We are a research centre whose workshop builds a few machines a year for hospital wards. We need a small driving robot that disinfects floors with UV-C light and carries a camera, so that staff can watch it from outside the room.

1. We build 20 a year, each to order. Aim for about €2,000 each to build, with no more than €5,000 of tooling in all.
2. It passes under beds with 160 mm of free height, camera fitted. It is at most 370 mm across and 3 kg.
3. It runs four hours on a charge and treats 25 m² of open floor in that time, with a mean dose of at least 9 mJ/cm². Between rooms it drives at 0.2 m/s or more.
4. The lamp lights only the floor beneath the robot. Any gap at floor level stays under 3 mm.
5. If the robot is lifted level by 25 mm, the lamp must be out by then, whatever the software does. The robot must not drive off a stair or treat over an edge.
6. A 5.6 mm test finger must not reach the lamp. Staff change lamp and battery with a screwdriver.
7. It crosses 3 mm door strips, and it meets walls and furniture at full speed without marking them.
8. It bears a hand leaning on top with 100 N, and 60 kg for a moment if someone steps on it.
9. The camera works in a dark ward. Staff set it by hand, at least 25° up and down. It comes off without tools for cleaning; its cable may stay connected.
10. It charges from the 24 V supplies we already have, with a 5.5 × 2.1 mm plug.
11. It is wiped with disinfectant after each run. Drips must not run onto the battery.
12. Fuses, plugs and the main electronics are reached without taking the body apart.

# The design

**Getting the dose onto the floor**

1. **Lamp.** Treating 25 m² in four hours means 17.4 cm²/s. At 9 mJ/cm² that needs 0.16 W of UV-C on the floor.
   - A 4 W T5 germicidal tube emits 0.9 W. I estimate that 0.23 W gets past sleeve, reflector and guard.
   - UV-C LEDs lose. They shine one way and need no reflector, but 0.23 W through a grille that is 74% open still takes 0.31 W of UV-C, or 8 W at about 4% efficiency. The tube's ballast draws 14.4 V × 0.4 A = 5.8 W.
   - The lit strip is 124 mm wide but fades toward its edges, so the lanes lie 85 mm apart. At 25 mm/s that gives 0.23 W / (8.5 × 2.5 cm²/s) = 10.8 mJ/cm², and 30 m² in four hours before turns.

2. **Place of the lamp.** The tube lies across the robot, 63 mm behind the axle line. On the axle line its tunnel, 163 mm over the walls, would not pass between the wheel wells, which are 156.8 mm apart. The battery goes ahead of the axle, between the motors, and its weight keeps the single front caster down.

3. **Keeping the light in.** An aluminium reflector folds down on both sides of the tube. Below it sits a 1.5 mm stainless grille with 5.2 mm slots, too narrow for the 5.6 mm finger. A silicone skirt ends 2 mm above the floor and bends over door strips.

**Driving, and knowing that it stands on the floor**

4. **Wheels.** They are 60 mm across. The hood over them reaches 63.3 mm, and the lid's underside there is at 64 mm. A 65 mm wheel would push the hood to 68 mm.

5. **Torque.** At the 3 kg limit, rolling drag of 0.9 N and a start at 0.5 m/s² need 2.4 N, or 0.04 N·m per wheel.
   - A 370-size brushed motor gives 2.5 mN·m. Four spur stages make 63.2:1, so 2.5 × 63.2 × 0.72 = 0.11 N·m rated. A current limit holds the peak near 0.4 N·m.
   - A 3 mm strip asks about 0.15 N·m with 11.7 N on a wheel, which is within the peak.
   - Travelling at 235 mm/s takes 75 rpm at the wheel and 4,740 rpm at the motor, which is rated for 5,600.

6. **Suspension.** Fixed wheels would be simpler, but they could not tell that the robot has been lifted. Here the gear case is the arm and swings about the motor's own axis, so the motor turns in place and its well stays small.
   - The arm is 55.2 mm long and drops 23°, or 21.6 mm.
   - A 9.2 N spring on a 28.5 mm horn presses the wheel down with 9.2 × 28.5 / 55.2 = 4.8 N. The robot puts about 9 N on each wheel, so the arm stays on its upper stop up to about 0.2 N·m of drive torque.

7. **Axle.** With 60 kg on two wheels, 295 N acts 10 mm outside the outer bush's middle. On a 5.96 mm shaft that is 2,950 / 20.8 = 142 MPa, and stainless 303 yields near 240 MPa. A foot over one wheel doubles it to 283 MPa, so the axles need a stronger steel, such as hardened 17-4PH.

8. **Caster.** A 25 mm acetal roller trails by 8 mm. Its stem turns in a socket 21.5 mm long, so that side force from the floor does not jam it.

9. **Lamp interlock.** The horn holds a switch shut on each side. The two switches lie in series and cut the lamp without software, at 10 mm of wheel drop (7 to 13 mm with tolerances). Set 3 mm nearer the horn, they would open at 17 mm, or 20 mm with tolerances. That is soon enough for a level lift, but if only the tail were lifted, the skirt's rear edge could stand 39 mm above the floor first. Six optical sensors look down at the floor, four ahead of the axle line and two behind the lamp. The lamp burns only while all six see floor.

**Meeting furniture**

10. **Bumper.** One front bumper slides 4 mm on three posts.
    - Two diagonal springs pull it forward with 2 × 1.3 × 0.93 = 2.4 N. The V-shaped ends of the outer slots then set it straight.
    - Fins cut light barriers after 1.4 mm. The barrier slot is 8 mm wide because a slanting knock also moves a fin sideways.
    - A rubber strip standing 2 mm proud touches walls and furniture legs first.

**A top that opens**

11. **Housings.** One injection mould for the pan could use up the tooling budget. At 20 a year I sinter the housings in PA12 and ream the fits. Two large prints scatter, so the six screw sockets between pan and shell have 0.9 mm of play.

12. **Lid.** It opens 89° onto a 140 × 80 mm mouth above the 124 × 66 mm main board. Five ribs stiffen it across the mouth. Under 100 N, 100 × 80 / 4 = 2,000 N·mm on the three middle ribs and 30 mm of skin (100 mm³) gives 20 MPa.

13. **Drips.** A pocket lies under the finger notch, and a sump in the sub-deck lies under the pocket. They cover the rear row of the battery bay's vents. The front panel, with its glued-in button, covers the front row.

**A camera that staff can aim**

14. **Mount.** Screws through the lid would be cheaper but need a tool. A clip with a 0.8 mm spring-steel jaw grips the lid's front edge with about 11 N and snaps over a 0.5 mm bead. The head turns on a 10 mm ball, held by a squeezed rubber pad. Six LEDs light the ward.

**Supply and cables**

15. **Supply.** Eight 18650 cells give 14.4 V × 5.2 Ah = 75 Wh, or 6.2 hours at 12 W. The charger sits on the main board behind the 5.5 × 2.1 mm socket.

16. **Cables.** Most leads end at the edges of the main board in keyed plugs, with a different series or pin count for each kind of work. The camera cable runs under the lid beside a hinge arm, with slack for opening.

**Making**

- Sintered PA12: pan, shell, panels, lid, bumper, hoods, gear cases and covers, hubs, caster fork, battery door, camera shells and clip. Walls are mostly 2 to 3 mm. Bearing and pin seats are reamed.
- Turned: axles, caster stem, ball stud and roller. Gears are turned and hobbed, with brass pinions and acetal wheels.
- Cut from sheet: grille, reflector and clip jaw. The last two are also bent.
- Moulded: only the tyres and the light skirt, in two small moulds.
- Printed in smoked resin: the button lens.
- Cut from rubber, foam, film or tube: bumper strip, label and pads. Springs are coiled; boards are etched and fitted.
- Bought: motors, bushes, lamp, holders, ballast, battery, computer, camera module, switches, magnets and screws.

**Assembly**

1. Build each arm: bush, pins, motor, motor pinion, gears, axle, cover, wheel, encoder.
2. Grease and fit the caster. Fit the rear switch, charge socket, reflector, lamp holders and floor sensors to the pan.
3. Lay the arms in their wells, screw on the hoods, hook the springs from above and add the lift switches.
4. Fit the ballast and plug in its leads, which the main board will cover. Fit computer, sensor block, bumper boards and main board, then plug in the other leads.
5. Lower the bumper onto its posts; add washers, screws and springs.
6. Build camera, lid and panels into the shell, plug in camera and button, and screw the shell on from below.
7. From below, fit tube, skirt and grille, then the battery and its door. Staff change lamp and battery the same way.

**Check against the brief**

- Cost: not costed, nor is the tooling; both need quotes before release. Sintering, brushed motors and only two small moulds serve it.
- Size: met, 335 mm across the rubber strip and 141 mm high with the camera upright.
- Mass: about 2.3 kg estimated; to be weighed.
- Four hours: 6.2 hours calculated; to be tested.
- 25 m² and 9 mJ/cm²: 30 m² and 10.8 mJ/cm² calculated; to be tested.
- Travel speed: 0.235 m/s calculated; to be tested.
- Light gap: met on a flat floor, 2 mm. Missed on a door strip: with both wheels on it, the skirt's rear edge stands 2 + 3 × 207 / 112 = 7.5 mm above the floor for a moment. The skirt needs a soft lip 5 mm longer, which leaves 2.5 mm there but drags on a flat floor; its drag and wear, and whether it springs straight on the strip, are to be tested.
- Lamp out when lifted level: 10 mm calculated, 13 mm with tolerances; to be tested. If only the tail is lifted, the skirt's rear edge rises at most 13 × 207 / 112 = 24 mm before the switches open. That leaves a lit gap of 26 mm, against 3 mm allowed: the buyer must say whether the 25 mm rule covers a tilt, or a switch at the tail must act sooner. That door strips don't trip them is to be tested.
- Stairs and edges: missed for the caster if the robot brakes at its 0.5 m/s² ramp. From 0.235 m/s it then needs 55 mm, and the caster follows the front sensors by 20 mm. The controller must brake at 2 m/s² there, which takes 14 mm; to be tested.
- Test finger: met, 5.2 mm slots.
- Lamp and battery change: met, with screws from below; the battery is unplugged through the lid.
- Door strips, and no marks on furniture: to be tested. The rubber covers only the front half, from 20.5 to 26.5 mm above the floor; higher edges meet the painted bumper; if it marks them, a second strip must go higher up.
- 100 N on top: 20 MPa calculated in the middle of the lid; to be tested.
- 60 kg: missed in the middle of the lid, where it would give about 118 MPa. Steel bars must replace the lid's ribs, and posts on the pan must hold up the shell's 3 mm deck under the bars' ends. The bars' section, their seats on the shell and the posts' places among the leads have to be worked out, and both add mass. Missed too in the axle under a foot over one wheel (item 7); the caster's stem under 589 N has to be worked out. Elsewhere to be tested, and only for a moment: a lasting load leaves the PA12 hoods and caster fork no margin.
- Camera: met for aiming, 30° up and down, and for removal by hand. The picture in a dark ward and its Wi-Fi link out of the room are to be tested.
- Charging: met for the plug; the charger is to be tested.
- Drips: to be tested. The seams are not sealed, and the opening for the battery's lead lies under the mouth's front edge: it needs a grommet. Whether paint and bare PA12 stand the disinfectant is also to be tested.
- Access: met through the lid for the main board, its fuses and its plugs. Missed for the computer and for the plugs at the sensors and motors, which lie outside the mouth and need the shell off. Question to the buyer: may these stay behind the six shell screws, if only repairs need them?

Still open: a band 167 − 62 = 105 mm wide along walls stays untreated, and the outer half of the lane next to it gets less than the full dose. The buyer has to say whether "open floor" leaves these out. The light barrier's footprint must be checked against its data sheet before boards are ordered.

Not yet in the model that follows:
- Skirt lip, steel bars in the lid, posts under the shell's deck, stronger axles and the grommet for the battery's lead: all five hold up its release.
- Access: the buyer's answer holds up its release too, since a no would change the lid and both panels as well as the shell.
- Tilt: the buyer's answer on lifting only the tail holds it up as well, since a switch there would change the pan.

design.py (build123d, millimetres) builds the pieces and their assembly, and ends with product, the parts list, where each made piece names the folder of its shop programs. Its other words: bodies: what moves as one, the first standing still; joins: how the copies of a body hold; joints: a tree, each at 0 in the pose drawn; after: joints that move first; holds_by: the pair that keeps a setting, or hand, or load; stops: copies that meet at the end of a range; couples: gears, screws, belts and cables; followers: pushed along until they touch; rolls: how it runs on the floor; springs: their two ends; cables: drawn only; order: each copy with the way it comes from, and how far; show: about six seconds of the product at work; along: threaded on before the wire is fixed; yearly: how many are made in a year; spec: the ratings, loads, sizes and flows of such a product; turn: leaves its place by turning; drives: what moves each axis. Part 1 of 3:

FILE: design.py
"""Round UV-C floor disinfection robot with a camera. The front is -y, the robot's left is +x."""

import functools
import math

from build123d import *


# Walls and screws. The housings are laser-sintered in PA12, and their fits are drilled and reamed in a jig
WALL, THIN, SIDE_WALL = 2.5, 2, 3
DRAFT, TALL_DRAFT = 1, 0.6  # degrees by which the side wall leans, and posts and ribs thicken toward their roots
SMALL, LARGE = 2.2, 2.9  # thread-forming screws
PILOT = {SMALL: 1.75, LARGE: 2.3}
CLEAR = {SMALL: 2.5, LARGE: 3.3}
BOSS = {SMALL: 5, LARGE: 6.4}
LEAD_IN = 0.5  # chamfer at the mouth of a bore

# Body: rim and deck lie on one crowned face
BODY_R = 165
CROWN_Z, CROWN_ACROSS, CROWN_ALONG = 75, 900, 3000  # height in the middle, radii across and along
DECK_R, RIM_R, GROOVE, RIM_BLEND = 144, 152, 4.5, 3
SUB_DECK, PANEL, LID = 3, 2.4, 2.5  # thicknesses
SHELL_Z, SHELL_END, SKIRT_R = 21, 16, 147.5
FRONT_SEAM, FRONT_BOW, FRONT_GAP = -37, 6.5, 1.2  # y on the centre line; how far it bows forward at the deck's edge
REAR_SEAM, REAR_BOW, REAR_GAP = 77, 4, 0.9
NOTCH_W, NOTCH_D = 72, 25
POCKET_Z, POCKET_END, POCKET_SLOPE = 63.5, -21.5, 2  # floor of the finger pocket, where it ends under the lid, and how far its wall leans in
SUMP_Z, SUMP_W = POCKET_Z - THIN - 0.3, 78  # the sub-deck dips under the pocket
HATCH_W, HATCH_Y0, HATCH_Y1, HATCH_R, HATCH_Z = 140, -14, 66, 6, 63.5
LID_RIBS, LID_RIB_T, LID_RIB_DEPTH = (0, 10, -10, 46, -46), 2, 8.5  # they bridge that mouth
BUTTON_Y, BUTTON_D, BUTTON_GAP = -82, 13, 0.3
BUTTON_SEAT, BUTTON_FLANGE, BUTTON_FLANGE_T = 2.6, 16, 1  # under the panel's face
LABEL_Y, LABEL_W, LABEL_H, LABEL_T = 110, 73, 50, 0.2
TOWER_Z, TOWER_D, TOWER_PLAY = 50, 10.6, 0.9  # where pan and shell are screwed together; sockets and holes take up the scatter of two large prints
TOWERS = [(s * x, y) for x, y in ((60, -90), (118, 62), (55, 132)) for s in (1, -1)]
FRONT_SCREWS = [(s * x, y) for x, y in ((35, -118), (120, -55)) for s in (1, -1)]
REAR_SCREWS = [(s * x, y) for x, y in ((14.5, 83), (41.5, 83), (100, 88), (30, 128)) for s in (1, -1)]
PANEL_SEAT = 8.6  # the panels' bosses end this far under the crown
HINGE_X, HINGE_Y, HINGE_Z = 28, 96.5, 68.2  # the lid's gooseneck hinges
NECK_R, NECK_DEPTH, NECK_T, NECK_SWEEP, HINGE_PIN, PIN_END = 20.2, 4.6, 14, 89, 4, 10
LID_OPENS, SPOKE_T, SPOKE_BACK = NECK_SWEEP, 3.8, 0.9  # past its balance at 84 degrees, the spokes of the hinge arms lie flat against the rear panel
CORD_X, CORD_Z = 19, 68.3  # the camera's cable runs under the lid and goes down beside a hinge arm
CORD_GRIPS = [(24.5, -31, 65), (CORD_X, 48, CORD_Z - 1.4)]  # pairs of ribs that grip it: x, y, lower end
MAGNETS, MAGNET_Z, MAGNET_SEAT = [(55, -29), (-55, -29)], 67.2, 6.3  # the lid's catch

# Bumper
BUMPER_Z, BUMPER_END, BUMPER_TRAVEL, BUMPER_YAW = 17.5, 9, 4, 1
STRIP_Z, STRIP_H, STRIP_T, STRIP_END = 20.5, 6, 2, -3
SHELF_Z, SHELF_R = 50, 142  # the bumper slides on this shelf
GUIDE_Y, GUIDE_D, SIDE_GUIDE = -135, 6, (92, -100)
GUIDE_TAB = (34, 11)  # half its width and depth; pushed in, it stays clear of the caster's socket
GUIDES = [(0, GUIDE_Y), SIDE_GUIDE, (-SIDE_GUIDE[0], SIDE_GUIDE[1])]
SIDE_SLOT_W, SEAT_ANGLE = 8.6, 120  # the side posts seat in the V-shaped ends of their slots
SPRING_PEG, SPRING_POST, BUMPER_SPRING_Z, PEG_D, PEG_TOP = (76, -86), (64, -116), 55, 3.8, 65.2
BUMPER_SPRING = dict(wire=0.4, outer=5.5, active_coils=30, free_length=22)  # inside its hooks; 1.3 N fitted, with 0.4 N of initial tension
BARRIER, BARRIER_Z, BARRIER_BOARD = (118.5, -55), 36, (20, 26)  # light barrier boards
BARRIER_TRIP = 1.4  # the bumper's travel until a fin cuts the beam
BARRIER_Y, BARRIER_HOLES = -8.5, [(-6.5, 0.5), (6.5, 0.5)]  # on the board
BARRIER_SLOT = 8  # a slanting knock moves the fin 2.6 sideways
BARRIER_BODY, BARRIER_LEADS, BARRIER_PEGS = (17.7, 6), (13.8, 2.5), (6.6, 4.7)  # Omron EE-SX1070: its outline, and the pitches of its leads and of the holes for its pegs

# Pan
PAN_Z, FLOOR, FLAT_R, PAN_FRONT_R, PAN_WALL_R = 10, 3, 145, 157, 150.2
FLOOR_Z = PAN_Z + FLOOR
RIB_Z, FLOOR_RIBS = 17, [(38, 76, -72, -72), (38, 76, -36, -36), (48, 48, -10, 38), (48, 76, 10, 10), (48, 120, -80, -80), (21.5, 86, -106, -106),
                         (94, 138, 46, 46), (94, 122, 78, 78), (100, 100, 36, 78), (-1, 86, 94, 94), (12, 12, 128, 143)]  # x0, x1, y0, y1
RECESS_Z = PAN_Z + 2  # recesses for door and guard
BAY_W, BAY_Y0, BAY_Y1, BAY_Z = 71, -89.3, -13.7, 52  # battery bay
BAY_Y = (BAY_Y0 + BAY_Y1) / 2
BATTERY = (70, 75, 38)  # eight 18650 cells
DOOR_W, DOOR_L, DOOR_SCREWS = 91, 83, [(x, y) for x in (41, -41) for y in (-84, -19)]
PORT_Y, PORT_W, PORT_TOP, PORT_Z, ROCKER_X, JACK_X = 160.6, 48, 44, 33, -9, 14  # switch panel at the rear
CLIFF_R, CLIFF_ANGLES, CLIFF_Z, CLIFF_BOARD = 136, (19, -19, 82, -82, 135, -135), 21, (30, 16)  # floor-edge sensors, ahead of the wheels and behind the lamp
CLIFF_EYE, CLIFF_PAIR, CLIFF_HOLES = -3.8, 3.8, [(-11.5, 0), (11.5, 0)]  # on the board
CLIFF_WINDOW = 5.6  # in the pan, under lamp and eye
BOARD_T = 1.6
CLIFF_PLUG_Y, BARRIER_PLUG_Y, ENCODER_PLUG_Y = 4.3, 8.5, 13.9  # on their boards
MAIN_Y, MAIN_Z, MAIN_BOARD = 25, 49, (124, 66)
MAIN_HOLES = [(x, y) for x in (57, -57) for y in (-27, 27)]
MAIN_PLUGS = {  # place on the board
    "battery": (0, -27), "left motor": (40, -27), "right motor": (-40, -27), "left front edge": (24, -27), "right front edge": (-24, -27), "button": (-12.5, -27),
    "left lift": (57, -18), "right lift": (-57, -18), "left bumper": (57, -8), "right bumper": (-57, -8), "left side edge": (57, 3), "right side edge": (-57, 3),
    "left rear edge": (57, 15), "right rear edge": (-57, 15),
    "ballast": (44, 27), "computer": (30, 27), "switch": (-14, 27), "charge": (8, 27), "sensors": (-42, 27)}
PLUG_PITCH = {"battery": 2.5, "switch": 2.5, "charge": 2.5, **dict.fromkeys(("left lift", "right lift", "left bumper", "right bumper", "sensors"), 1.5)}  # JST XH, EH and ZH; the others are PH, 2
LOW_Z = 19  # computer, sensor block and ballast stand on low bosses
COMPUTER_AT, COMPUTER_HOLES = (39, 110), [(x, y) for x in (29, -29) for y in (-11.5, 11.5)]  # Raspberry Pi Zero pattern; its sockets face the open rear of the pan
COMPUTER_USB, COMPUTER_SERIAL = (9, -15.5, 3), (-17.8, 12.8)  # on it: the mouth of the USB data socket; the middle of header holes 4, 6, 8 and 10
USB_PLUG = (11, 9, 18)  # the angled grip of the camera's plug
SENSORS_AT, SENSORS_HOLES = (-65, 108), [(-10, -7), (10, -7)]
BALLAST_AT, BALLAST_HOLES = (0, 13), [(-36, 0), (36, 0)]
BALLAST_PLUGS = {"left": (37, 9, 9), "right": (-37, 9, 9), "supply": (37, -9, 9)}  # the mouths of its sockets

# Lamp: a T5 tube of 4 W with G5 caps
LAMP_Y, LAMP_Z, TUBE_D, TUBE_L, G5_PITCH, G5_PIN = 63, 26, 16, 136, 4.75, 2.4
TUNNEL_L, TUNNEL_W, TUNNEL_Z = 158, 42, 41
REFLECTOR_T, REFLECTOR_R, REFLECTOR_L, REFLECTOR_TOP, REFLECTOR_WING, REFLECTOR_BEND = 0.5, 1, 154, 20, 26, 70
FINGER_X, FINGER_W, FINGER_LAND = 60, 16, 6  # cut-outs in its wings to grip the tube by its caps, and what they leave beside the bend
HOLDER_SCREWS, HOLDER_WIRE_X, HOLDER_WIRE_D = [(x, y) for x in (63, -63) for y in (5, -5)], 72, 8  # a holder's PH plug, 5.8 x 4.5, passes this hole
GUARD_L, GUARD_W, GUARD_T, GUARD_R = 182, 48, 1.5, 3
GUARD_MID_W, GUARD_TAPER = 61, (58, 72)  # it is wider between the wheel wells
GUARD_SCREWS = [(i * x, j * y) for x, y in ((85.5, 15), (29, 25.5)) for i in (1, -1) for j in (1, -1)]  # 58 apart at most
SLOTS, SLOT_W, SLOT_PITCH, SLOT_L, SLOT_R = 18, 5.2, 7, 38, 1  # the 124 mm that it lights; too narrow for a child's finger of 5.6
# Dose: of the tube's 0.9 W of UV-C, sleeve, reflector and guard pass 0.23 W. The strip fades toward its edges, so lanes lie 85 mm apart; at the treating speed that is 10.8 mJ/cm2.
TREAT_SPEED, TRAVEL_SPEED = 25, 235  # mm/s with the lamp on, held by the encoders, and with the lamp off
SKIRT_T, SKIRT_BEAD, SKIRT_Z, GUARD_SEAT = 0.9, 1.5, 2, RECESS_Z - 1.2  # the guard squeezes the bead by a fifth

# Wheel modules. Their frame: origin on the axle and the gear case's floor, X rearward, Y up, Z outboard
WHEEL_D, WHEEL_W, WHEEL_U, RIM_D, TREADS = 60, 16, 21, 52, 24
AXLE_Z, CASE_X = WHEEL_D / 2, 83
MODULE, PINION_TEETH, CLUSTER_TEETH, OUTPUT_TEETH, SHIFT, BACKLASH = 0.6, 12, 32, 40, 0.3, 0.1
STAGE, LAST_STAGE = MODULE * (PINION_TEETH + CLUSTER_TEETH) / 2, MODULE * (PINION_TEETH + OUTPUT_TEETH) / 2
ARM = LAST_STAGE + 3 * STAGE  # the arm swings about the motor's axis
GEAR_FACE, PINION_FACE, GEAR_STEP, FIRST_U, GEAR_PIN = 3, 4.5, 3.5, 0.8, 2
PINION_BORE, CLUSTER_BORE, PINION_STUB, GEAR_CHAMFER = 2, 2.05, 5.08, 0.3  # on the motor's shaft; on a pin; in the 5 mm bore of its wheel
GEAR_BORE, GEAR_PLAY, OUTPUT_HUB, BUSH_SEAT, PIN_SEAT, MOTOR_PILOT = 5, 0.2, 9.6, 9.92, 2.02, 6.5
CLUSTERS = [(-ARM + (k + 1) * STAGE, FIRST_U + k * GEAR_STEP) for k in range(3)]  # place along the arm, and level
CASE_R, CASE_DEPTH, CASE_WALL, SLEEVE_D, STUB_D = 15.5, 16, 2.2, 28, 8
HORN, HORN_R, HORN_D, DROP = 24, 4, 4.6, 23  # the wheel drops 21.6
CASE_SCREWS = [(-ARM, HORN), (-35.4, -12.2), (-11, 12.3), (-11, -12.3)]
MOTOR_D, MOTOR_L, MOTOR_SCREWS, MOTOR_TABS = 24.4, 30.8, 17, 18  # 370 can
AXLE_D, AXLE_FIT, AXLE_KNURL, AXLE_FLAT = 6, 5.96, 6.08, 2.4
AXLE_U0, AXLE_U1, KNURL_U0, KNURL_U1, FLAT_U, AXLE_THREAD = -4, 32, 6, 15, 22.2, 7.5
AXLE_COLLAR, COLLAR_U0, COLLAR_U1 = 8.5, 2.15, 3.65  # the output gear is pressed against this
PIN_U0, PIN_L, SHAFT_L, PINION_U = -1.5, 20, 6.4, FIRST_U - 0.5
WELL_X0, WELL_X1, WELL_X2, WELL_Y0, WELL_Y1, WELL_Y2 = 78.4, 104, 122, -72.5, -36, 32.5
HOOD_Z, ARCH_Z, HOOD_SCREWS = 46.2, 61.3, [(91, -80.5), (70.5, 20), (130, 16)]
HOOD_LUG, LUG_T, GUSSET_T, GUSSET_Z, ROOF_RIB_Z = 13, 3.5, 2.2, 45, 54
CHEEKS = [(WELL_X0 - 1.9, WELL_X0 - 0.4, 18, 57), (WELL_X1, WELL_X1 + 1.8, -18, 59.5)]  # ribs over the saddles: x0, x1, rear end, top
EYE, EYE_D, EAR_W = 28.5, 2, 6  # the spring hooks into an ear on the horn, above the switch's lever
ARM_SPRING_X, ARM_SPRING_Y, ARM_POST_D = CASE_X - CASE_WALL / 2, 8, 4.4  # the post on the hood
# Open hooks, in one plane. 9.2 N fitted and 4 N with the wheel down, 2 N of it initial tension: 4.8 N of the 9 N on a wheel, so the arm keeps its stop up to 0.2 N m.
ARM_SPRING = dict(wire=0.8, outer=6.5, active_coils=48, free_length=49)  # inside its hooks
LIFT_AT, LIFT_PITCH, LIFT_T, LIFT_HINGE = (91, -71.08, 49.8), 9.5, 6.4, (-8.5, 6)  # detector switch
# The horn lets its lever out by 5.9, then leaves it. It opens after 4.3, at 10 of wheel drop (7 to 13 with all tolerances), soon enough for a lifted tail; on the upper stop it is 5.8 short of its end.
LIFT_REACH, LIFT_TIP, LIFT_FREE, LIFT_SWITCHES, LIFT_PRESSED, LIFT_END = 15, 2.4, 55, 45, 25, 2  # the lever's length, round tip and slopes
ENCODER_D, ENCODER_TAB, ENCODER_BORE, TAB_HOLE = 24, (18, 21), 6.6, 2

# Caster
CASTER_Y, CASTER_ROOM, CASTER_Z, SOCKET_Z, SOCKET_D, FORK_BORE = -120, 46, 36.5, 58, 5.1, 5  # a long socket, so that the floor's side force can't jam the stem
ROLLER_D, ROLLER_W, TRAIL, ROLLER_PIN, PIN_GROOVE, PIN_GRIP = 25, 14, 8, 3, 2.3, 20.6
STEM_D, STEM_KNURL, STEM_Z0, STEM_Z1, CLIP_GROOVE, CLIP_T = 4.9, 5.08, 28, SOCKET_Z + 3.2, 3.2, 0.6
STEM_PLAY = 0.6  # under the clip, so that it stays free when the stem cocks

# Camera. The head's frame: origin in the ball, Z along the stud
BALL_Y, BALL_Z, BALL_D, CAMERA_TILT = -74.5, 96.5, 10, 14
STUD_D, STUD_L, COLLAR_D, COLLAR_L, COLLAR_FLAT, NECK_FILLET, PAD_T = 4, 15, 6, 2, 2.2, 0.5, 2
HEAD_W, HEAD_FRONT, HEAD_BACK, HEAD_Z0, HEAD_Z1, HEAD_WALL = 36, 10.5, 9.5, 9.5, 44.5, 1.6
HEAD_ACROSS, HEAD_ALONG = 60, 16  # radii of its top
LENS_Z, LENS_D, LENS_FRONT, BEZEL_D, BEZEL_FRONT = 26.5, 14, 24, 17, 13.5
LEDS, LED_Y = [(s * x, LENS_Z + z) for x, z in ((12, 6.5), (12.8, 0), (12, -6.5)) for s in (1, -1)], -4.2
HEAD_SCREWS, CAMERA_CABLE_Z = [(6.5, 13.4), (-6.5, 13.4), (0, 39.6)], 21
GROMMET_W, GROMMET_H, GROMMET_SEAT = 9.4, 5.4, (-7.2, -9.6)  # window in the back, which the cable's 8 x 4 plug passes, and its two faces
CLIP_W, CLIP_TOP, CLIP_FOOT, CLIP_NOSE_R, CLIP_BLEND = 30, 100, 75.6, 6, 1.5  # the clip: one block, which stands just clear of the front panel
CLIP_BROW, CLIP_CHIN, CLIP_THROAT, CLIP_TOE, CLIP_KNEE, CLIP_BACK = -81, (-82.5, 91.5), (-69, 81.5), -68, -64, (-45, 94)  # its side view: y, or y and z
TAIL_Y, TAIL_Z, TAIL_R, TAIL_PIN_HEAD = -26, 78.5, 3.4, (6, 2.4)  # the bright pin through its tail
CLIP_PAD = (7, 25)  # a rubber sleeve on that pin grips the lid
GRIP_Z0, GRIP_Z1, GRIP_END = 71.8, TAIL_Z - TAIL_R, -22  # the lid's two flats
JAW_Z, JAW_T, JAW_W, JAW_R = BALL_Z - BALL_D / 2 - 0.75 * PAD_T, 0.8, 23, 3.2  # the spring jaw; its root squeezes the ball's pad by a quarter
JAW_NOSE, JAW_ROOT, JAW_DIVE, JAW_RISE, JAW_LEAD, JAW_LIP = -78.5, 14, 65, 12, 25, 3  # its front end and flat root; its slopes in degrees, and its lip
JAW_GRIP_Y, JAW_BITE, JAW_FREE, JAW_SCREWS = -29, 0.2, 6, [(8.5, -73), (-8.5, -73)]  # its lowest bend is made 6 degrees further than it sits, so it presses with 11 N
JAW_BEAD_Y, JAW_BEAD_H, JAW_BEAD_D = -33, 0.5, 2  # the jaw's knee snaps over this bead under the lid, which keeps the clip from creeping off


# Shapes that many pieces use
def lean(height, draft=DRAFT):
    return abs(height) * math.tan(math.radians(draft))


def crown(x, y):
    """Height of the top face."""
    return CROWN_Z - x * x / (2 * CROWN_ACROSS) - y * y / (2 * CROWN_ALONG)


def polygon(points):
    return Face(Wire.make_polygon(points))


def spun(points):
    """An outline of (r, z) turned about z."""
    return Solid.revolve(polygon([(r, 0, z) for r, z in points]), 360, Axis.Z)


def peg(x, y, root, tip, d, draft=DRAFT):
    """A round boss or hole, d across at its tip and wider toward its root."""
    plane = Plane((x, y, root), z_dir=(0, 0, tip - root))
    if not draft:
        return Solid.make_cylinder(d / 2, abs(tip - root), plane)
    return Solid.make_cone(d / 2 + lean(tip - root, draft), d / 2, abs(tip - root), plane)


def lead_in(x, y, mouth, way, d, size=LEAD_IN):
    """The chamfer of a bore that runs from its mouth along z, way +1 or -1."""
    return peg(x, y, mouth, mouth + way * (size + 0.2), d - 0.4, 45)


def drafted(face, root, tip, draft=DRAFT):
    """A flat outline of lines and arcs, true at its tip and wider toward its root."""
    face = face.faces()[0]
    prism = Solid.extrude(face.moved(Pos(0, 0, root)), (0, 0, tip - root))
    sides = [f for f in prism.faces() if abs(f.normal_at().Z) < 0.5]
    return prism.draft(sides, Plane((0, 0, tip), z_dir=(0, 0, tip - root)), draft) if draft else prism


def bar(x0, x1, y0, y1, root, tip, r=0, draft=DRAFT):
    """A rib, pad or pocket with corners of radius r, true at its tip."""
    face = Face.make_rect(abs(x1 - x0), abs(y1 - y0)).moved(Pos((x0 + x1) / 2, (y0 + y1) / 2))
    return drafted(face.fillet_2d(r, face.vertices()) if r else face, root, tip, draft)


def rod(start, end, d):
    way = Vector(end) - Vector(start)
    return Solid.make_cylinder(d / 2, way.length, Plane(start, z_dir=way))


def across(points, half):
    """An outline of (y, z), drawn out to both sides."""
    return Solid.extrude(polygon([(-half, y, z) for y, z in points]), (2 * half, 0, 0))


def link(a, b, width):
    """A flat strip with round ends from a to b."""
    a, b = Vector(a), Vector(b)
    side = (b - a).normalized().cross(Vector(0, 0, 1)) * (width / 2)
    end = (b - a).normalized() * (width / 2)
    return Face(Wire([Edge.make_line(a + side, b + side), Edge.make_three_point_arc(b + side, b + end, b - side),
                      Edge.make_line(b - side, a - side), Edge.make_three_point_arc(a - side, a - end, a + side)]))


def vault(top, r_across, r_along, half, bottom, sweep):
    """What lies under a face that is curved both ways."""
    edge = top - r_across + math.sqrt(r_across**2 - half**2)
    arch = Edge.make_three_point_arc((-half, 0, edge), (0, 0, top), (half, 0, edge))
    sides = Wire.make_polygon([(half, 0, edge), (half, 0, bottom), (-half, 0, bottom), (-half, 0, edge)], close=False)
    axis = Axis((0, 0, top - r_along), (1, 0, 0))
    return Solid.revolve(Face(Wire([arch, *sides.edges()])).rotate(axis, -sweep), 2 * sweep, axis)


@functools.cache
def under(depth):
    """All that lies this far or further under the crowned top."""
    half = 215
    sag_x, sag_y = CROWN_Z - crown(half, 0), CROWN_Z - crown(0, half)
    steps = ((-half, -1), (0, 1), (half, -1))
    poles = [[(x, y, CROWN_Z - depth + i * sag_x + j * sag_y) for y, j in steps] for x, i in steps]
    return Solid.extrude(Face.make_bezier_surface(poles), (0, 0, -100))


def top_face(part):
    return max((f for f in part.faces() if f.geom_type in (GeomType.BEZIER, GeomType.BSPLINE)), key=lambda f: (round(f.area, -3), f.center().Z))


def layer(solid, top, bottom):
    """The part of a solid between two depths under the crowned top."""
    return (solid & under(top)) - under(bottom)


def behind(y):
    """All behind a drafted cross plane."""
    return bar(-230, 230, y, 230, -5, CROWN_Z, draft=TALL_DRAFT).moved(Pos(0, lean(20, TALL_DRAFT)))


def ahead(y):
    return mirror(behind(-y), Plane.XZ, mode=Mode.PRIVATE)


def wall_r(z):
    """Radius of the side wall, which leans in by its draft."""
    return BODY_R + lean(1) * (40 - z)


def pilot(x, y, mouth, floor, size):
    """The hole for a thread-forming screw."""
    return peg(x, y, mouth, floor, PILOT[size], 0)


def screw_boss(x, y, root, tip, size, floor):
    """A boss and its pilot, which ends at floor."""
    return peg(x, y, root, tip, BOSS[size]), pilot(x, y, tip, floor, size)


def both(points):
    return [(s * x, y) for x, y in points for s in (1, -1)]


def about(centre, points):
    return [(centre[0] + x, centre[1] + y) for x, y in points]


# Shell, deck and bumper
def rim(z0):
    """The white ring, solid, with its top edges rounded."""
    inner = RIM_R + lean(CROWN_Z - SHELF_Z)
    with BuildPart() as ring:
        add(spun([(RIM_R, SHELF_Z), (RIM_R + lean(SHELF_Z - z0), z0), (wall_r(z0), z0), (wall_r(CROWN_Z), CROWN_Z), (inner, CROWN_Z)]))
        add(under(0), mode=Mode.INTERSECT)
        fillet(top_face(ring.part).inner_wires()[0].edges(), RIM_BLEND)
        fillet(top_face(ring.part).outer_wire().edges(), 0.8)
    return ring.part


def rim_room(z0, wall):
    """The channel under the ring, and all beneath it."""
    inner = RIM_R + wall
    outline = [(0, z0 - 1), (wall_r(z0 - 1) - wall, z0 - 1), (wall_r(CROWN_Z) - wall, CROWN_Z), (inner + lean(CROWN_Z - SHELF_Z), CROWN_Z), (inner, SHELF_Z), (0, SHELF_Z)]
    return spun(outline) & under(wall)


def panel_seat(x, y):
    return round(crown(x, y) - PANEL_SEAT, 1)


def shell_cups(grow):
    """Cups in the sub-deck for the panels' bosses and the magnets."""
    cups = [peg(x, y, CROWN_Z, panel_seat(x, y) - grow, BOSS[SMALL] + 0.6 + 2 * grow) for x, y in FRONT_SCREWS + REAR_SCREWS]
    return cups + [peg(x, y, CROWN_Z, MAGNET_Z - grow, 10 + 2 * grow) for x, y in MAGNETS]


def shell_sump(grow):
    """The sump under the finger pocket, which keeps spills from the battery."""
    x = SUMP_W / 2 + grow
    return bar(-x, x, FRONT_SEAM - NOTCH_D - 3 - grow, POCKET_END + 0.7 + grow, CROWN_Z, SUMP_Z - grow, 3 + grow)


def hatch(grow, foot):
    x = HATCH_W / 2 + grow
    return bar(-x, x, HATCH_Y0 - grow, HATCH_Y1 + grow, CROWN_Z, foot, HATCH_R + grow, 0)


def make_top_shell():
    with BuildPart() as shell:
        add(rim(SHELL_Z))
        add(behind(SHELL_END), mode=Mode.INTERSECT)
        skirt_z = SHELF_Z + THIN + 0.6  # the skirt keeps the bumper down
        add(peg(0, 0, skirt_z, CROWN_Z, 2 * RIM_R + THIN, 0) & behind(SHELL_END) & under(GROOVE))
        add(peg(0, 0, skirt_z, CROWN_Z, 2 * SKIRT_R - 1) & under(GROOVE))
        add(rim_room(SHELL_Z, SIDE_WALL) & behind(SHELL_END + THIN), mode=Mode.SUBTRACT)
        add(peg(0, 0, SHELF_Z - 1, CROWN_Z, 2 * (RIM_R + SIDE_WALL) + 1) & behind(SHELL_END + THIN) & under(GROOVE + SUB_DECK), mode=Mode.SUBTRACT)
        add(peg(0, 0, SHELF_Z, CROWN_Z, 2 * (SKIRT_R - THIN) - 1) & under(GROOVE + SUB_DECK), mode=Mode.SUBTRACT)
        bosses = [screw_boss(x, y, crown(x, y) - GROOVE - 1.2, TOWER_Z, LARGE, crown(x, y) - GROOVE - 2) for x, y in TOWERS]
        add([boss for boss, _ in bosses])
        pads = [peg(x, y, CROWN_Z, MAGNET_Z - 4.6, 9.6) for x, y in MAGNETS]
        pads += [bar(x - PIN_END - 2, x + PIN_END + 2, HINGE_Y - 4.2, HINGE_Y + 5.3, CROWN_Z, HINGE_Z - 4, 1) for x in (HINGE_X, -HINGE_X)]
        add([solid & under(GROOVE + 1) for solid in (*shell_cups(THIN), shell_sump(THIN), hatch(SUB_DECK, HATCH_Z), *pads)])
        add([*shell_cups(0), shell_sump(0), hatch(0, SHELF_Z), *(hole for _, hole in bosses)], mode=Mode.SUBTRACT)
        # The bumper springs' pegs end in these openings, so that no hook can climb off
        add([peg(x, y, CROWN_Z, SHELF_Z, PEG_D + 1.2) for x, y in both([SPRING_POST])], mode=Mode.SUBTRACT)
        add([drafted(link((x, y), (x, y + BUMPER_TRAVEL), PEG_D + 3.8), CROWN_Z, SHELF_Z) for x, y in both([SPRING_PEG])], mode=Mode.SUBTRACT)
        add([peg(x, y, CROWN_Z, SHELF_Z, CLEAR[SMALL], 0) for x, y in FRONT_SCREWS + REAR_SCREWS], mode=Mode.SUBTRACT)
        add([peg(x, y, MAGNET_Z, MAGNET_Z - 3.1, MAGNET_SEAT, 0) for x, y in MAGNETS], mode=Mode.SUBTRACT)
        # Way for the camera's cable, windows for the wheel hoods and the button's lead
        add([bar(CORD_X - 2, HINGE_X, HATCH_Y1 - 2, REAR_SEAM, CROWN_Z, SHELF_Z, 1), bar(CORD_X - 2, HINGE_X, POCKET_END - 2, HATCH_Y0 + 2, CROWN_Z, CORD_Z - 2, 1)], mode=Mode.SUBTRACT)
        add([bar(s * 99, s * 127, -28, 25, CROWN_Z, SHELF_Z, 3) for s in (1, -1)], mode=Mode.SUBTRACT)
        add(bar(-11, 11, BUTTON_Y - 9, BUTTON_Y + 13, CROWN_Z, SHELF_Z, 2), mode=Mode.SUBTRACT)
        for x in (HINGE_X, -HINGE_X):  # slots and saddles of the lid's hinges
            add(bar(x - NECK_T / 2 - 0.3, x + NECK_T / 2 + 0.3, HATCH_Y1 - 1, HINGE_Y + 3.3, CROWN_Z, SHELF_Z), mode=Mode.SUBTRACT)
            add(rod((x - PIN_END - 0.3, HINGE_Y, HINGE_Z), (x + PIN_END + 0.3, HINGE_Y, HINGE_Z), HINGE_PIN + 0.25), mode=Mode.SUBTRACT)
        add(bar(-PORT_W / 2 - 0.3, PORT_W / 2 + 0.3, PORT_Y - 5, PORT_Y + 10, 0, PORT_TOP + 0.3), mode=Mode.SUBTRACT)
    return shell.part


def seam(y, bow, side):
    """All on one side (+1: behind) of a bowed seam."""
    half, far = DECK_R + 10, side * 200
    end = y - bow * (half / DECK_R) ** 2
    arc = Edge.make_three_point_arc((-half, end, 0), (0, y, 0), (half, end, 0))
    rest = Wire.make_polygon([(half, end, 0), (half, far, 0), (-half, far, 0), (-half, end, 0)], close=False)
    return Solid.extrude(Face(Wire([arc, *rest.edges()])), (0, 0, CROWN_Z + 5))


def deck_disc(thickness, skirt):
    """The dark deck in one, with its edge turned down."""
    with BuildPart() as disc:
        add(layer(peg(0, 0, SHELF_Z, CROWN_Z + 1, 2 * DECK_R - 0.4), 0, skirt))
        fillet(top_face(disc.part).edges(), 0.5)
        if skirt > thickness:
            add(peg(0, 0, SHELF_Z, CROWN_Z, 2 * (DECK_R - THIN) - 0.4) & under(thickness), mode=Mode.SUBTRACT)
    return disc.part


def panel_bosses(points):
    return [screw_boss(x, y, crown(x, y) - 1.2, panel_seat(x, y), SMALL, crown(x, y) - 2) for x, y in points]


def finger_pocket(grow, end):
    """The room behind the finger notch, made larger by grow; it runs on under the lid as far as end."""
    with BuildPart() as room:
        for z, inset in ((POCKET_Z - grow, POCKET_SLOPE), (CROWN_Z, 0)):
            a, b = NOTCH_W / 2 - inset + grow, NOTCH_D - inset + grow
            with BuildSketch(Plane.XY.offset(z)):
                with BuildLine():
                    EllipticalCenterArc((0, FRONT_SEAM), a, b, start_angle=180, arc_size=180)
                    Polyline((a, FRONT_SEAM), (a, end), (-a, end), (-a, FRONT_SEAM))
                make_face()
        loft(ruled=True)
    return room.part


def pocket_cheeks():
    """What is left off the pocket's wall under the lid."""
    y = FRONT_SEAM - FRONT_GAP / 2 - 0.8
    return across([(y, CROWN_Z + 1), (y, CROWN_Z - 3), (y + 8, POCKET_Z), (0, POCKET_Z), (0, CROWN_Z + 1)], NOTCH_W)


def make_front_panel():
    top = crown(0, BUTTON_Y)
    with BuildPart() as panel:
        add(deck_disc(PANEL, GROOVE - 0.3))
        add(seam(FRONT_SEAM - FRONT_GAP / 2, FRONT_BOW, -1), mode=Mode.INTERSECT)
        add((finger_pocket(THIN, POCKET_END) & under(1.2)) - pocket_cheeks())
        add(finger_pocket(0, 0), mode=Mode.SUBTRACT)
        add(bar(-9, 9, BUTTON_Y - 9, BUTTON_Y + 9, top - 1.2, top - BUTTON_SEAT, 1))  # flat for the button's flange
        add(peg(0, BUTTON_Y, top + 1, top - BUTTON_SEAT, BUTTON_D, 0), mode=Mode.SUBTRACT)
        bosses = panel_bosses(FRONT_SCREWS)
        add([boss for boss, _ in bosses])
        add([hole for _, hole in bosses], mode=Mode.SUBTRACT)
    return panel.part


def make_button_lens():
    """Smoked, and lit from below: green when ready, red while the lamp is on. Its flange's top is z = 0."""
    with BuildPart() as lens:
        add([peg(0, 0, 0, -BUTTON_FLANGE_T, BUTTON_FLANGE), peg(0, 0, 0, BUTTON_SEAT, BUTTON_D - 2 * BUTTON_GAP)])
        chamfer(lens.edges().sort_by(Axis.Z)[-1], 0.4)
        with BuildSketch(Plane.XY.offset(BUTTON_SEAT)):  # the ring that a finger finds it by
            Circle(BUTTON_D / 4)
            Circle(BUTTON_D / 4 - 0.8, mode=Mode.SUBTRACT)
        extrude(amount=-0.4, mode=Mode.SUBTRACT)
        with Locations((0, 0, -BUTTON_FLANGE_T - 2)):  # a dish over the module's lights spreads them across the button
            Sphere(3.5, mode=Mode.SUBTRACT)
    return lens.part


def make_rear_panel():
    with BuildPart() as panel:
        add(deck_disc(PANEL, GROOVE - 0.3))
        add(seam(REAR_SEAM + REAR_GAP / 2, REAR_BOW, 1), mode=Mode.INTERSECT)
        for x in (HINGE_X, -HINGE_X):  # the open lid's stops
            add(bar(x - NECK_T / 2 + 0.5, x + NECK_T / 2 - 0.5, REAR_SEAM + 1, REAR_SEAM + 7, crown(x, REAR_SEAM) - 1.4, HINGE_Z + SPOKE_T / 2, 1))
        bosses = panel_bosses(REAR_SCREWS)
        add([boss for boss, _ in bosses])
        add([hole for _, hole in bosses], mode=Mode.SUBTRACT)
    return panel.part


def neck_blank(x):
    """The drafted slab that a hinge arm is cut from."""
    return bar(x - NECK_T / 2 + 0.2, x + NECK_T / 2 - 0.2, HINGE_Y - 30, HINGE_Y + 5, CROWN_Z, HINGE_Z - 26, draft=TALL_DRAFT)


def make_lid():
    with BuildPart() as lid:
        add(deck_disc(LID, LID))
        add(seam(FRONT_SEAM + FRONT_GAP / 2, FRONT_BOW, 1), mode=Mode.INTERSECT)
        add(seam(REAR_SEAM - REAR_GAP / 2, REAR_BOW, -1), mode=Mode.INTERSECT)
        ribs = [bar(-130, 130, y - 0.6, y + 0.6, CROWN_Z, SHELF_Z + 10) for y in (34, 58)]
        ribs += [bar(x - 0.6, x + 0.6, y, 68, CROWN_Z, SHELF_Z + 10) for x, y in both([(80, -34)])]
        add([layer(rib & peg(0, 0, 0, CROWN_Z, 2 * DECK_R - 16, 0), 1, GROOVE - 0.3) for rib in ribs])
        y0, y1, seat, belly = HATCH_Y0 - 6, HATCH_Y1 + 5, GROOVE - 0.3, LID_RIB_DEPTH
        for x in LID_RIBS:
            outline = [(y0, 1), (y0, seat), (HATCH_Y0 + 1, seat), (HATCH_Y0 + 14, belly), (HATCH_Y1 - 14, belly), (HATCH_Y1 - 1, seat), (y1, seat), (y1, 1)]
            add(Pos(x, 0) * across([(y, crown(x, y) - depth) for y, depth in outline], LID_RIB_T / 2))
        gusset = across([(10, CROWN_Z - 1.5), (10, CROWN_Z - 3), (HINGE_Y - NECK_R - 2, HINGE_Z - 1.5), (HINGE_Y - NECK_R - 2, CROWN_Z - 3)], 2 * HINGE_X)
        add([gusset & bar(x - 0.7, x + 0.7, 0, HINGE_Y, CROWN_Z, SHELF_Z + 15) & under(1.2) for x in (s * HINGE_X + k for s in (1, -1) for k in (-4.5, 0, 4.5))])
        add([peg(x, y, crown(x, y) - 1.2, MAGNET_Z, 9) for x, y in MAGNETS])
        add([bar(x + s * 1.4, x + s * 2.6, y - 1.5, y + 1.5, crown(x, y) - 1.2, z, draft=TALL_DRAFT) for x, y, z in CORD_GRIPS for s in (1, -1)])
        add([peg(x, y, MAGNET_Z, MAGNET_Z + 3.1, MAGNET_SEAT, 0) for x, y in MAGNETS], mode=Mode.SUBTRACT)
        # Flats for the camera's clip, two ribs that guide its jaw, and the bead between them
        middle = (GRIP_Z0 + GRIP_Z1) / 2
        add([bar(-CLIP_W / 2, CLIP_W / 2, FRONT_SEAM + 1.5, GRIP_END, middle, face, 1) for face in (GRIP_Z0, GRIP_Z1)])
        add([bar(s * (JAW_W / 2 + 0.4), s * (JAW_W / 2 + 2.4), FRONT_SEAM + 3, GRIP_END - 1, middle, GRIP_Z0 - 2, 0.9) for s in (1, -1)])
        add(rod(*[(s * (JAW_W / 2 + 1), JAW_BEAD_Y, GRIP_Z0 - JAW_BEAD_H + JAW_BEAD_D / 2) for s in (1, -1)], JAW_BEAD_D))
        with BuildSketch(Plane.YZ.shift_origin((0, HINGE_Y, HINGE_Z))) as neck:
            Circle(NECK_R + NECK_DEPTH)
            Circle(NECK_R, mode=Mode.SUBTRACT)
            end = Vector(-40, 0).rotate(Axis.Z, NECK_SWEEP)
            Polygon((0, 0), (-40, 0), (-40, -40), (end.X, end.Y), align=None, mode=Mode.INTERSECT)
            top = crown(HINGE_X, REAR_SEAM) - 1.2 - HINGE_Z
            Polygon((-NECK_R, 0), (-NECK_R - 0.1, top), (-NECK_R - NECK_DEPTH, top), (-NECK_R - NECK_DEPTH, 0), align=None)
            add(link((0, 0), Vector(-NECK_R - NECK_DEPTH / 2, 0).rotate(Axis.Z, NECK_SWEEP), SPOKE_T))
            Rectangle(NECK_R + NECK_DEPTH - 0.6, SPOKE_T / 2 + SPOKE_BACK, rotation=NECK_SWEEP, align=Align.MAX)  # the spoke is deeper below the pin
        arms = extrude(neck.sketch, amount=2 * HINGE_X, both=True, mode=Mode.PRIVATE)
        for x in (HINGE_X, -HINGE_X):
            add(arms & neck_blank(x))
            add(rod((x - PIN_END, HINGE_Y, HINGE_Z), (x + PIN_END, HINGE_Y, HINGE_Z), HINGE_PIN))
    return lid.part


def make_label():
    """Blank film."""
    with BuildPart() as label:
        with BuildSketch(Plane.XZ):
            with Locations((0, -CROWN_ACROSS)):
                Circle(CROWN_ACROSS + LABEL_T)
                Circle(CROWN_ACROSS, mode=Mode.SUBTRACT)
            Rectangle(LABEL_W, 10, mode=Mode.INTERSECT)
        extrude(amount=LABEL_H / 2, both=True)
    return label.part


def side_slot(x, y):
    """Wide enough for the bumper's swing; the springs draw its V onto the post, which sets the bumper straight."""
    half, flank = SIDE_SLOT_W / 2, math.radians(SEAT_ANGLE / 2)
    apex, front = y + GUIDE_D / 2 / math.sin(flank), y - BUMPER_TRAVEL - 0.5
    knee = apex - half / math.tan(flank)
    sides = Wire.make_polygon([(x + half, front), (x + half, knee), (x, apex), (x - half, knee), (x - half, front)], close=False)
    return Face(Wire([*sides.edges(), Edge.make_three_point_arc((x - half, front), (x, front - half), (x + half, front))]))


def make_bumper():
    top = SHELF_Z + THIN
    with BuildPart() as bumper:
        add(rim(BUMPER_Z))
        add(rim_room(BUMPER_Z, SIDE_WALL) & ahead(BUMPER_END - THIN), mode=Mode.SUBTRACT)
        add(peg(0, 0, BUMPER_Z - 1, SHELF_Z, 2 * (wall_r(SHELF_Z) - SIDE_WALL)), mode=Mode.SUBTRACT)
        with BuildSketch(Plane.XY.offset(SHELF_Z)):  # shelf and its tabs
            Circle(RIM_R + 1)
            Circle(SHELF_R, mode=Mode.SUBTRACT)
            with Locations((0, GUIDE_Y - 6)):  # the middle tab takes a head-on knock
                Ellipse(*GUIDE_TAB)
            for s in (1, -1):
                x, y = s * SIDE_GUIDE[0], SIDE_GUIDE[1]
                add(link((x, y - 1), (x + s * 2, y - 4), 22))
                add(link((x, y), (s * SPRING_PEG[0], SPRING_PEG[1]), 9))
                add(link((s * BARRIER[0], BARRIER[1] + BARRIER_Y - 5), (s * BARRIER[0], -86), 8))
                add(side_slot(x, y), mode=Mode.SUBTRACT)
            add(link((0, GUIDE_Y + 0.4), (0, GUIDE_Y - BUMPER_TRAVEL + 0.125), GUIDE_D + 0.25), mode=Mode.SUBTRACT)
        extrude(amount=THIN)
        add(ahead(BUMPER_END), mode=Mode.INTERSECT)
        for s in (1, -1):  # spring pegs, and fins for the light barriers
            add(peg(s * SPRING_PEG[0], SPRING_PEG[1], top, PEG_TOP, PEG_D, TALL_DRAFT))
            x, y = s * BARRIER[0], BARRIER[1] + BARRIER_Y
            add(bar(x - 0.6, x + 0.6, y - 10, y - BARRIER_TRIP, SHELF_Z, BARRIER_Z + 7))
    return bumper.part


STRIP_R = wall_r(STRIP_Z + STRIP_H / 2)
STRIP_SWEEP = 180 + 2 * math.degrees(math.asin(STRIP_END / BODY_R))


def make_bumper_strip():
    """Cut from self-adhesive rubber sheet, and laid round the bumper."""
    with BuildPart() as strip:
        with BuildSketch(Plane.XZ.rotated((0, 0, -90 - STRIP_SWEEP / 2))):
            with Locations((STRIP_R, STRIP_Z)):
                Rectangle(STRIP_T, STRIP_H, align=Align.MIN)
        revolve(axis=Axis.Z, revolution_arc=STRIP_SWEEP)
    return strip.part


# Camera
def head(inset):
    """The head's body, or the room in it: an almond in plan under a domed top."""
    half, edge = HEAD_W / 2 - 1.2 * inset, 1.5 - inset / 2
    front, back = HEAD_FRONT - inset, HEAD_BACK - inset
    plan = Face(Wire([Edge.make_three_point_arc((-half, -edge, 0), (0, -front, 0), (half, -edge, 0)), Edge.make_line((half, -edge, 0), (half, edge, 0)),
                      Edge.make_three_point_arc((half, edge, 0), (0, back, 0), (-half, edge, 0)), Edge.make_line((-half, edge, 0), (-half, -edge, 0))]))
    z0, z1, waist = HEAD_Z0 + inset, HEAD_Z1 - inset, HEAD_Z1 - HEAD_ALONG
    top = vault(z1, HEAD_ACROSS - inset, HEAD_ALONG - inset, 20, waist + 0.5, 70)
    lower = across([(-12, z0 + 0.5), (0, z0), (12, z0 + 0.5), (12, waist + 4.6), (0, waist + 8), (-12, waist + 4.6)], 20)
    return Solid.extrude(plan, (0, 0, HEAD_Z1 + 1)) & (top + lower)


FACING = Location(Plane.XZ)  # x across, y up the head, z out of its face


def camera_half(side):
    """The front (+1) or rear shell, with the stud's seat and the bosses."""
    with BuildPart() as half:
        add(head(0))
        add(head(HEAD_WALL), mode=Mode.SUBTRACT)
        solids = [FACING * peg(x, z, side * 12, 0, 4.6 if side > 0 else 6.6) for x, z in HEAD_SCREWS]
        solids.append(FACING * bar(-4.6, 4.6, HEAD_Z0, STUD_L + 1.4, side * 12, 0))
        solids += [FACING * bar(x - 0.5, x + 0.5, LENS_Z - 8, LENS_Z + 8, side * 12, side * 0.6) for x in ((8, -8) if side > 0 else (10, -10))]  # ribs that hold the board
        add([solid & head(HEAD_WALL / 2) for solid in solids])
        split(bisect_by=Plane.XZ, keep=Keep.TOP if side > 0 else Keep.BOTTOM)
        add(peg(0, 0, 0, STUD_L, STUD_D, 0), mode=Mode.SUBTRACT)
        add(FACING * bar(-COLLAR_FLAT - 0.1, COLLAR_FLAT + 0.1, STUD_L - COLLAR_L - 0.05, STUD_L + 0.05, 0, side * 7.4, draft=0), mode=Mode.SUBTRACT)  # slot for the collar and its flats
    return half.part


def make_camera_front():
    with BuildPart() as shell:
        add(camera_half(1))
        add(FACING * peg(0, LENS_Z, 5, BEZEL_FRONT, BEZEL_D) - head(HEAD_WALL / 2))
        add(FACING * peg(0, LENS_Z, 0, BEZEL_FRONT, LENS_D + 0.3), mode=Mode.SUBTRACT)
        add([FACING * peg(x, z, 0.2, HEAD_FRONT, 5.9) for x, z in LEDS], mode=Mode.SUBTRACT)
        add([FACING * peg(x, z, 0, 5.6, PILOT[SMALL], 0) for x, z in HEAD_SCREWS], mode=Mode.SUBTRACT)
    return shell.part


def grommet_plan(grow, root, tip, draft=DRAFT):
    return bar(-GROMMET_W / 2 - grow, GROMMET_W / 2 + grow, -GROMMET_H / 2 - grow, GROMMET_H / 2 + grow, root, tip, 1 + grow, draft)


def make_cable_grommet():
    """Moulded onto the cable; its barb snaps through the window."""
    inside, outside = GROMMET_SEAT
    with BuildPart() as grommet:
        add([grommet_plan(-0.05, inside, outside, 0), grommet_plan(-0.3, inside, inside + 1.6, 25), grommet_plan(1, outside, outside - 1.2, 0), peg(0, 0, outside - 1.2, outside - 3, 4, 15)])
        add(peg(0, 0, 0, outside - 3, 3, 0), mode=Mode.SUBTRACT)
    return grommet.part


def make_camera_back():
    with BuildPart() as shell:
        add(camera_half(-1))
        add([FACING * peg(x, z, 0, -12, CLEAR[SMALL], 0) for x, z in HEAD_SCREWS], mode=Mode.SUBTRACT)
        add([FACING * peg(x, z, -12, -THIN, 4.5) for x, z in HEAD_SCREWS], mode=Mode.SUBTRACT)
        window = FACING * Pos(0, CAMERA_CABLE_Z)
        add([window * grommet_plan(1.2, -HEAD_BACK + HEAD_WALL / 2 + 0.3, face) for face in GROMMET_SEAT])
        add(window * grommet_plan(0, *GROMMET_SEAT, 0), mode=Mode.SUBTRACT)
    return shell.part


def make_camera_clip():
    """One block, hollow from below. Its nose holds the ball, and its tail lies on the lid."""
    r, inner = BALL_D / 2, CLIP_W / 2 - THIN
    shoulder = Vector(TAIL_Y, TAIL_Z) + Vector(TAIL_R, 0).rotate(Axis.Z, 45)
    with BuildPart() as clip:
        with BuildSketch(Plane.YZ) as side:
            with BuildLine():
                Polyline((TAIL_Y, GRIP_Z1), (FRONT_SEAM, GRIP_Z1), (FRONT_SEAM - 2, CLIP_FOOT), (CLIP_TOE, CLIP_FOOT), CLIP_THROAT, CLIP_CHIN, (CLIP_BROW, CLIP_TOP), (CLIP_KNEE, CLIP_TOP))
                ThreePointArc((CLIP_KNEE, CLIP_TOP), CLIP_BACK, shoulder)
                ThreePointArc(shoulder, (TAIL_Y + TAIL_R, TAIL_Z), (TAIL_Y, GRIP_Z1))
            make_face()
            fillet([v for v in side.vertices() if v.X == CLIP_KNEE], 20)
        extrude(amount=CLIP_W / 2, both=True)
        add(bar(-CLIP_W / 2, CLIP_W / 2, CLIP_CHIN[0] - 0.1, 0, CLIP_TOP + 1, SHELF_Z, CLIP_NOSE_R, 0), mode=Mode.INTERSECT)
        fillet([e for e in clip.edges() if e.bounding_box().min.Z > CLIP_TOP - 0.01 and e.center().Y < CLIP_KNEE - 6], CLIP_BLEND)
        # The room for the jaw and the pad, and a window under the nose for ball and screws
        back = (CLIP_BACK[0] - 1, CLIP_BACK[1] - THIN)
        add(across([(CLIP_TOE + THIN, SHELF_Z), (CLIP_TOE + THIN, JAW_Z - 6), (CLIP_THROAT[0], JAW_Z - 6), (CLIP_THROAT[0] - 3, SHELF_Z), (JAW_NOSE - 0.3, SHELF_Z), (JAW_NOSE - 0.3, JAW_Z),
                    (CLIP_KNEE, JAW_Z), (CLIP_KNEE, CLIP_TOP - 2.5), back, (TAIL_Y - 6, TAIL_Z + 5), (TAIL_Y + 6, TAIL_Z + 5), (TAIL_Y + 6, SHELF_Z)], inner)
            & bar(-inner, inner, CLIP_CHIN[0] + THIN, 0, CLIP_TOP, SHELF_Z, CLIP_NOSE_R - THIN, 0), mode=Mode.SUBTRACT)
        with Locations((0, BALL_Y, BALL_Z)):  # the ball's seat and the cone that its neck swings in
            Sphere(r, mode=Mode.SUBTRACT)
            add(spun([(0, 2.5), (3.9, 2.5), (5.4, 4), (0, 4)]), mode=Mode.SUBTRACT)
        add(peg(0, BALL_Y, CLIP_THROAT[1], BALL_Z, BALL_D + 0.3, 0), mode=Mode.SUBTRACT)
        add([peg(x, y, JAW_Z, JAW_Z + 7, PILOT[SMALL], 0) for x, y in JAW_SCREWS], mode=Mode.SUBTRACT)
        add(rod((-CLIP_W, TAIL_Y, TAIL_Z), (CLIP_W, TAIL_Y, TAIL_Z), ROLLER_PIN + 0.2), mode=Mode.SUBTRACT)
    return clip.part

def jaw_path():
    """Straights and bends of the jaw's middle line, from its root to its lip: (length, bend after it in degrees, up is positive)."""
    r, dive, rise = JAW_R + JAW_T / 2, math.radians(JAW_DIVE), math.radians(JAW_RISE)
    run = JAW_GRIP_Y - JAW_NOSE - JAW_ROOT - 2 * r * (math.sin(dive) + math.sin(rise))
    fall = JAW_Z - GRIP_Z0 - JAW_BITE - 2 * r * (math.cos(rise) - math.cos(dive))
    down, up = ((run * math.sin(a) + s * fall * math.cos(a)) / math.sin(dive + rise) for a, s in ((rise, 1), (dive, -1)))
    return [(JAW_ROOT, -JAW_DIVE), (down, JAW_DIVE + JAW_RISE), (up, -JAW_RISE - JAW_LEAD), (JAW_LIP, 0)]


def make_clip_jaw():
    """A leaf spring inside the clip: it dives through the finger notch and presses under the lid."""
    with BuildPart() as jaw:
        with BuildSketch(Plane.YZ):
            with BuildLine():
                spot, way = Vector(JAW_NOSE, JAW_Z - JAW_T / 2), Vector(1, 0)
                for length, bend in jaw_path():
                    spot = Line(spot, spot + way * length) @ 1
                    if bend:
                        spot, way = JernArc(spot, way, JAW_R + JAW_T / 2, bend) @ 1, way.rotate(Axis.Z, bend)
            trace(line_width=JAW_T)
        extrude(amount=JAW_W / 2, both=True)
        chamfer(jaw.edges().filter_by(Axis.Z).group_by(Axis.Y)[0], THIN)
        add([peg(x, y, JAW_Z, JAW_Z - JAW_T, CLEAR[SMALL], 0) for x, y in JAW_SCREWS], mode=Mode.SUBTRACT)
    return jaw.part


def make_clip_pad():
    """Drawn as cut from its tube: the lid presses into it."""
    d, length = CLIP_PAD
    with BuildPart() as pad:
        Cylinder(d / 2, length)
        Cylinder(ROLLER_PIN / 2, length, mode=Mode.SUBTRACT)
    return pad.part


def make_ball_stud():
    with BuildPart() as stud:
        Sphere(BALL_D / 2)
        add([peg(0, 0, 0, STUD_L, STUD_D, 0), peg(0, 0, STUD_L - COLLAR_L, STUD_L, COLLAR_D, 0)])
        fillet(stud.edges().filter_by(GeomType.CIRCLE).filter_by_position(Axis.Z, 3, BALL_D / 2), NECK_FILLET)
        add([bar(s * COLLAR_FLAT, s * 5, -5, 5, STUD_L - COLLAR_L, STUD_L, draft=0) for s in (1, -1)], mode=Mode.SUBTRACT)  # keep the head from turning
    return stud.part


def make_friction_pad():
    """Drawn as cut: the ball presses into it."""
    with BuildPart() as pad:
        add(peg(0, 0, 0, PAD_T, BALL_D, 0))
    return pad.part


def make_camera_module():
    """Board and M12 x 0.5 lens holder; z out of the face."""
    with BuildPart() as module:
        Box(30, 18, 1.2)
        add(peg(0, 0, 0.6, 8, 13.6, 0))
        add(peg(0, 0, 2, 8, 12, 0), mode=Mode.SUBTRACT)
        with Locations((0, CAMERA_CABLE_Z - LENS_Z, -2.1)):
            Box(8, 4, 3)  # the cable's plug
        with Locations(*[(x, z - LENS_Z, 0) for x, z in LEDS]):
            Box(3.1, 0.6, 2, mode=Mode.SUBTRACT)
    return module.part


def make_lens():
    r = LENS_D / 2
    with BuildPart() as lens:
        add(spun([(0, 3), (6, 3), (6, BEZEL_FRONT + 1), (r, BEZEL_FRONT + 3), (r, LENS_FRONT - 0.8), (r - 0.8, LENS_FRONT), (r - 1.8, LENS_FRONT),
                  (2.5, LENS_FRONT - 2.2), (0, LENS_FRONT - 1.6)]))
    return lens.part


def make_led():
    with BuildPart() as led:
        add([peg(0, 0, 0, 1, 5.8, 0), peg(0, 0, 1, 6.1, 5, 0)])
        with Locations((0, 0, 6.1)):
            Sphere(2.5)
        with Locations((0, 0, -2)):
            Box(3, 0.5, 4)
    return led.part


# Base pan, with all its bays, posts and ribs
def cliff_place(angle):
    return Rot(0, 0, angle) * Pos(0, -CLIFF_R, CLIFF_Z)


CLIFF_SCREWS = [tuple((cliff_place(a) * Pos(x, y)).position)[:2] for a in CLIFF_ANGLES for x, y in CLIFF_HOLES]
BARRIER_SCREWS = both(about(BARRIER, BARRIER_HOLES))
MAIN_SCREWS = about((0, MAIN_Y), MAIN_HOLES)
LOW_SCREWS = about(COMPUTER_AT, COMPUTER_HOLES) + about(SENSORS_AT, SENSORS_HOLES) + about(BALLAST_AT, BALLAST_HOLES)
TUNNEL_TOP = TUNNEL_Z + WALL


def guard_corners(grow):
    """A quarter of the guard's outline, made larger by grow, from its corner to its long side."""
    (x0, x1), step = GUARD_TAPER, (GUARD_MID_W - GUARD_W) / 2
    shift = grow * math.tan(math.atan2(step, x1 - x0) / 2)
    return [(GUARD_L / 2 + grow, GUARD_W / 2 + grow), (x1 + shift, GUARD_W / 2 + grow), (x0 + shift, GUARD_MID_W / 2 + grow)]


def guard_plan(grow):
    quarter = guard_corners(grow)
    half = quarter + [(-x, y) for x, y in reversed(quarter)]
    plan = polygon(half + [(-x, -y) for x, y in half])
    return plan.fillet_2d(GUARD_R + grow, [v for v in plan.vertices() if abs(v.X) > GUARD_L / 2 + grow - 0.1])


def pan_rooms(grow):
    """What opens downward, made larger by grow: bays, the caster's dome and the hollow posts."""
    z, g = PAN_Z + (1 if grow else -1), grow
    rooms = [bar(-BAY_W / 2 - g, BAY_W / 2 + g, BAY_Y0 - g, BAY_Y1 + g, z, BAY_Z + g, 2 + g),
             bar(-DOOR_W / 2 - 0.3 - g, DOOR_W / 2 + 0.3 + g, BAY_Y - DOOR_L / 2 - 0.3 - g, BAY_Y + DOOR_L / 2 + 0.3 + g, z, RECESS_Z + g, 3 + g),
             bar(-TUNNEL_L / 2 - g, TUNNEL_L / 2 + g, LAMP_Y - TUNNEL_W / 2 - g, LAMP_Y + TUNNEL_W / 2 + g, z, TUNNEL_Z + g, 1.5 + g),
             Pos(0, LAMP_Y) * drafted(guard_plan(2 + g), z, RECESS_Z + g),
             peg(0, CASTER_Y, z, CASTER_Z + g, CASTER_ROOM + 2 * g)]
    rooms += [peg(x, y, z, TOWER_Z - WALL + g, 6.6 + 1.6 * g, TALL_DRAFT) for x, y in TOWERS]
    rooms += [peg(x, y, z, SHELF_Z - 9 + g, 5.4 + 1.6 * g, TALL_DRAFT) for x, y in GUIDES[1:]]
    rooms += [peg(x, y, z, BUMPER_SPRING_Z - 2.4 - WALL + g, 4 + 1.4 * g, TALL_DRAFT) for x, y in both([SPRING_POST])]
    rooms += [peg(x, y, z, MAIN_Z - 12 + g, 4 + 1.4 * g, TALL_DRAFT) for x, y in MAIN_SCREWS if y < MAIN_Y]
    return rooms


def well(grow, root, tip):
    """The left wheel well's L-shaped plan."""
    x0, x1, x2, y0, y1, y2 = WELL_X0 - grow, WELL_X1 + grow, WELL_X2 + grow, WELL_Y0 - grow, WELL_Y1 - grow, WELL_Y2 + grow
    plan = polygon([(x0, y0), (x1, y0), (x1, y1), (x2, y1), (x2, y2), (x0, y2)])
    return drafted(plan.fillet_2d(1 + grow, [v for v in plan.vertices() if (v.X, v.Y) != (x1, y1)]), root, tip, TALL_DRAFT)


def saddles():
    """Seats of the left arm's two trunnions."""
    return [rod((WELL_X0 - 4, -ARM, AXLE_Z), (WELL_X0 + 1, -ARM, AXLE_Z), SLEEVE_D + 0.3), rod((WELL_X1 - 1, -ARM, AXLE_Z), (WELL_X1 + 4, -ARM, AXLE_Z), STUB_D + 0.25)]


def with_right(solids):
    return [*solids, *(solid.mirror(Plane.YZ) for solid in solids)]


def port_holes():
    """Cut-outs for the rocker switch (19.2 x 13, 0.2 longer in a 2 mm panel) and the M8 charge socket."""
    facing = Location(Plane((0, PORT_Y, PORT_Z), x_dir=(1, 0, 0), z_dir=(0, 1, 0)))
    return [facing * bar(ROCKER_X - 9.7, ROCKER_X + 9.7, -6.5, 6.5, 0, -3, 0.3, 0), facing * peg(JACK_X, 0, 0, -3, 8.2, 0)]


def port_slide_face():
    """The room outside the switch panel."""
    return bar(-PORT_W / 2 - 1, PORT_W / 2 + 1, PORT_Y, PORT_Y + 60, PORT_TOP + 2, SHELL_Z, draft=0)
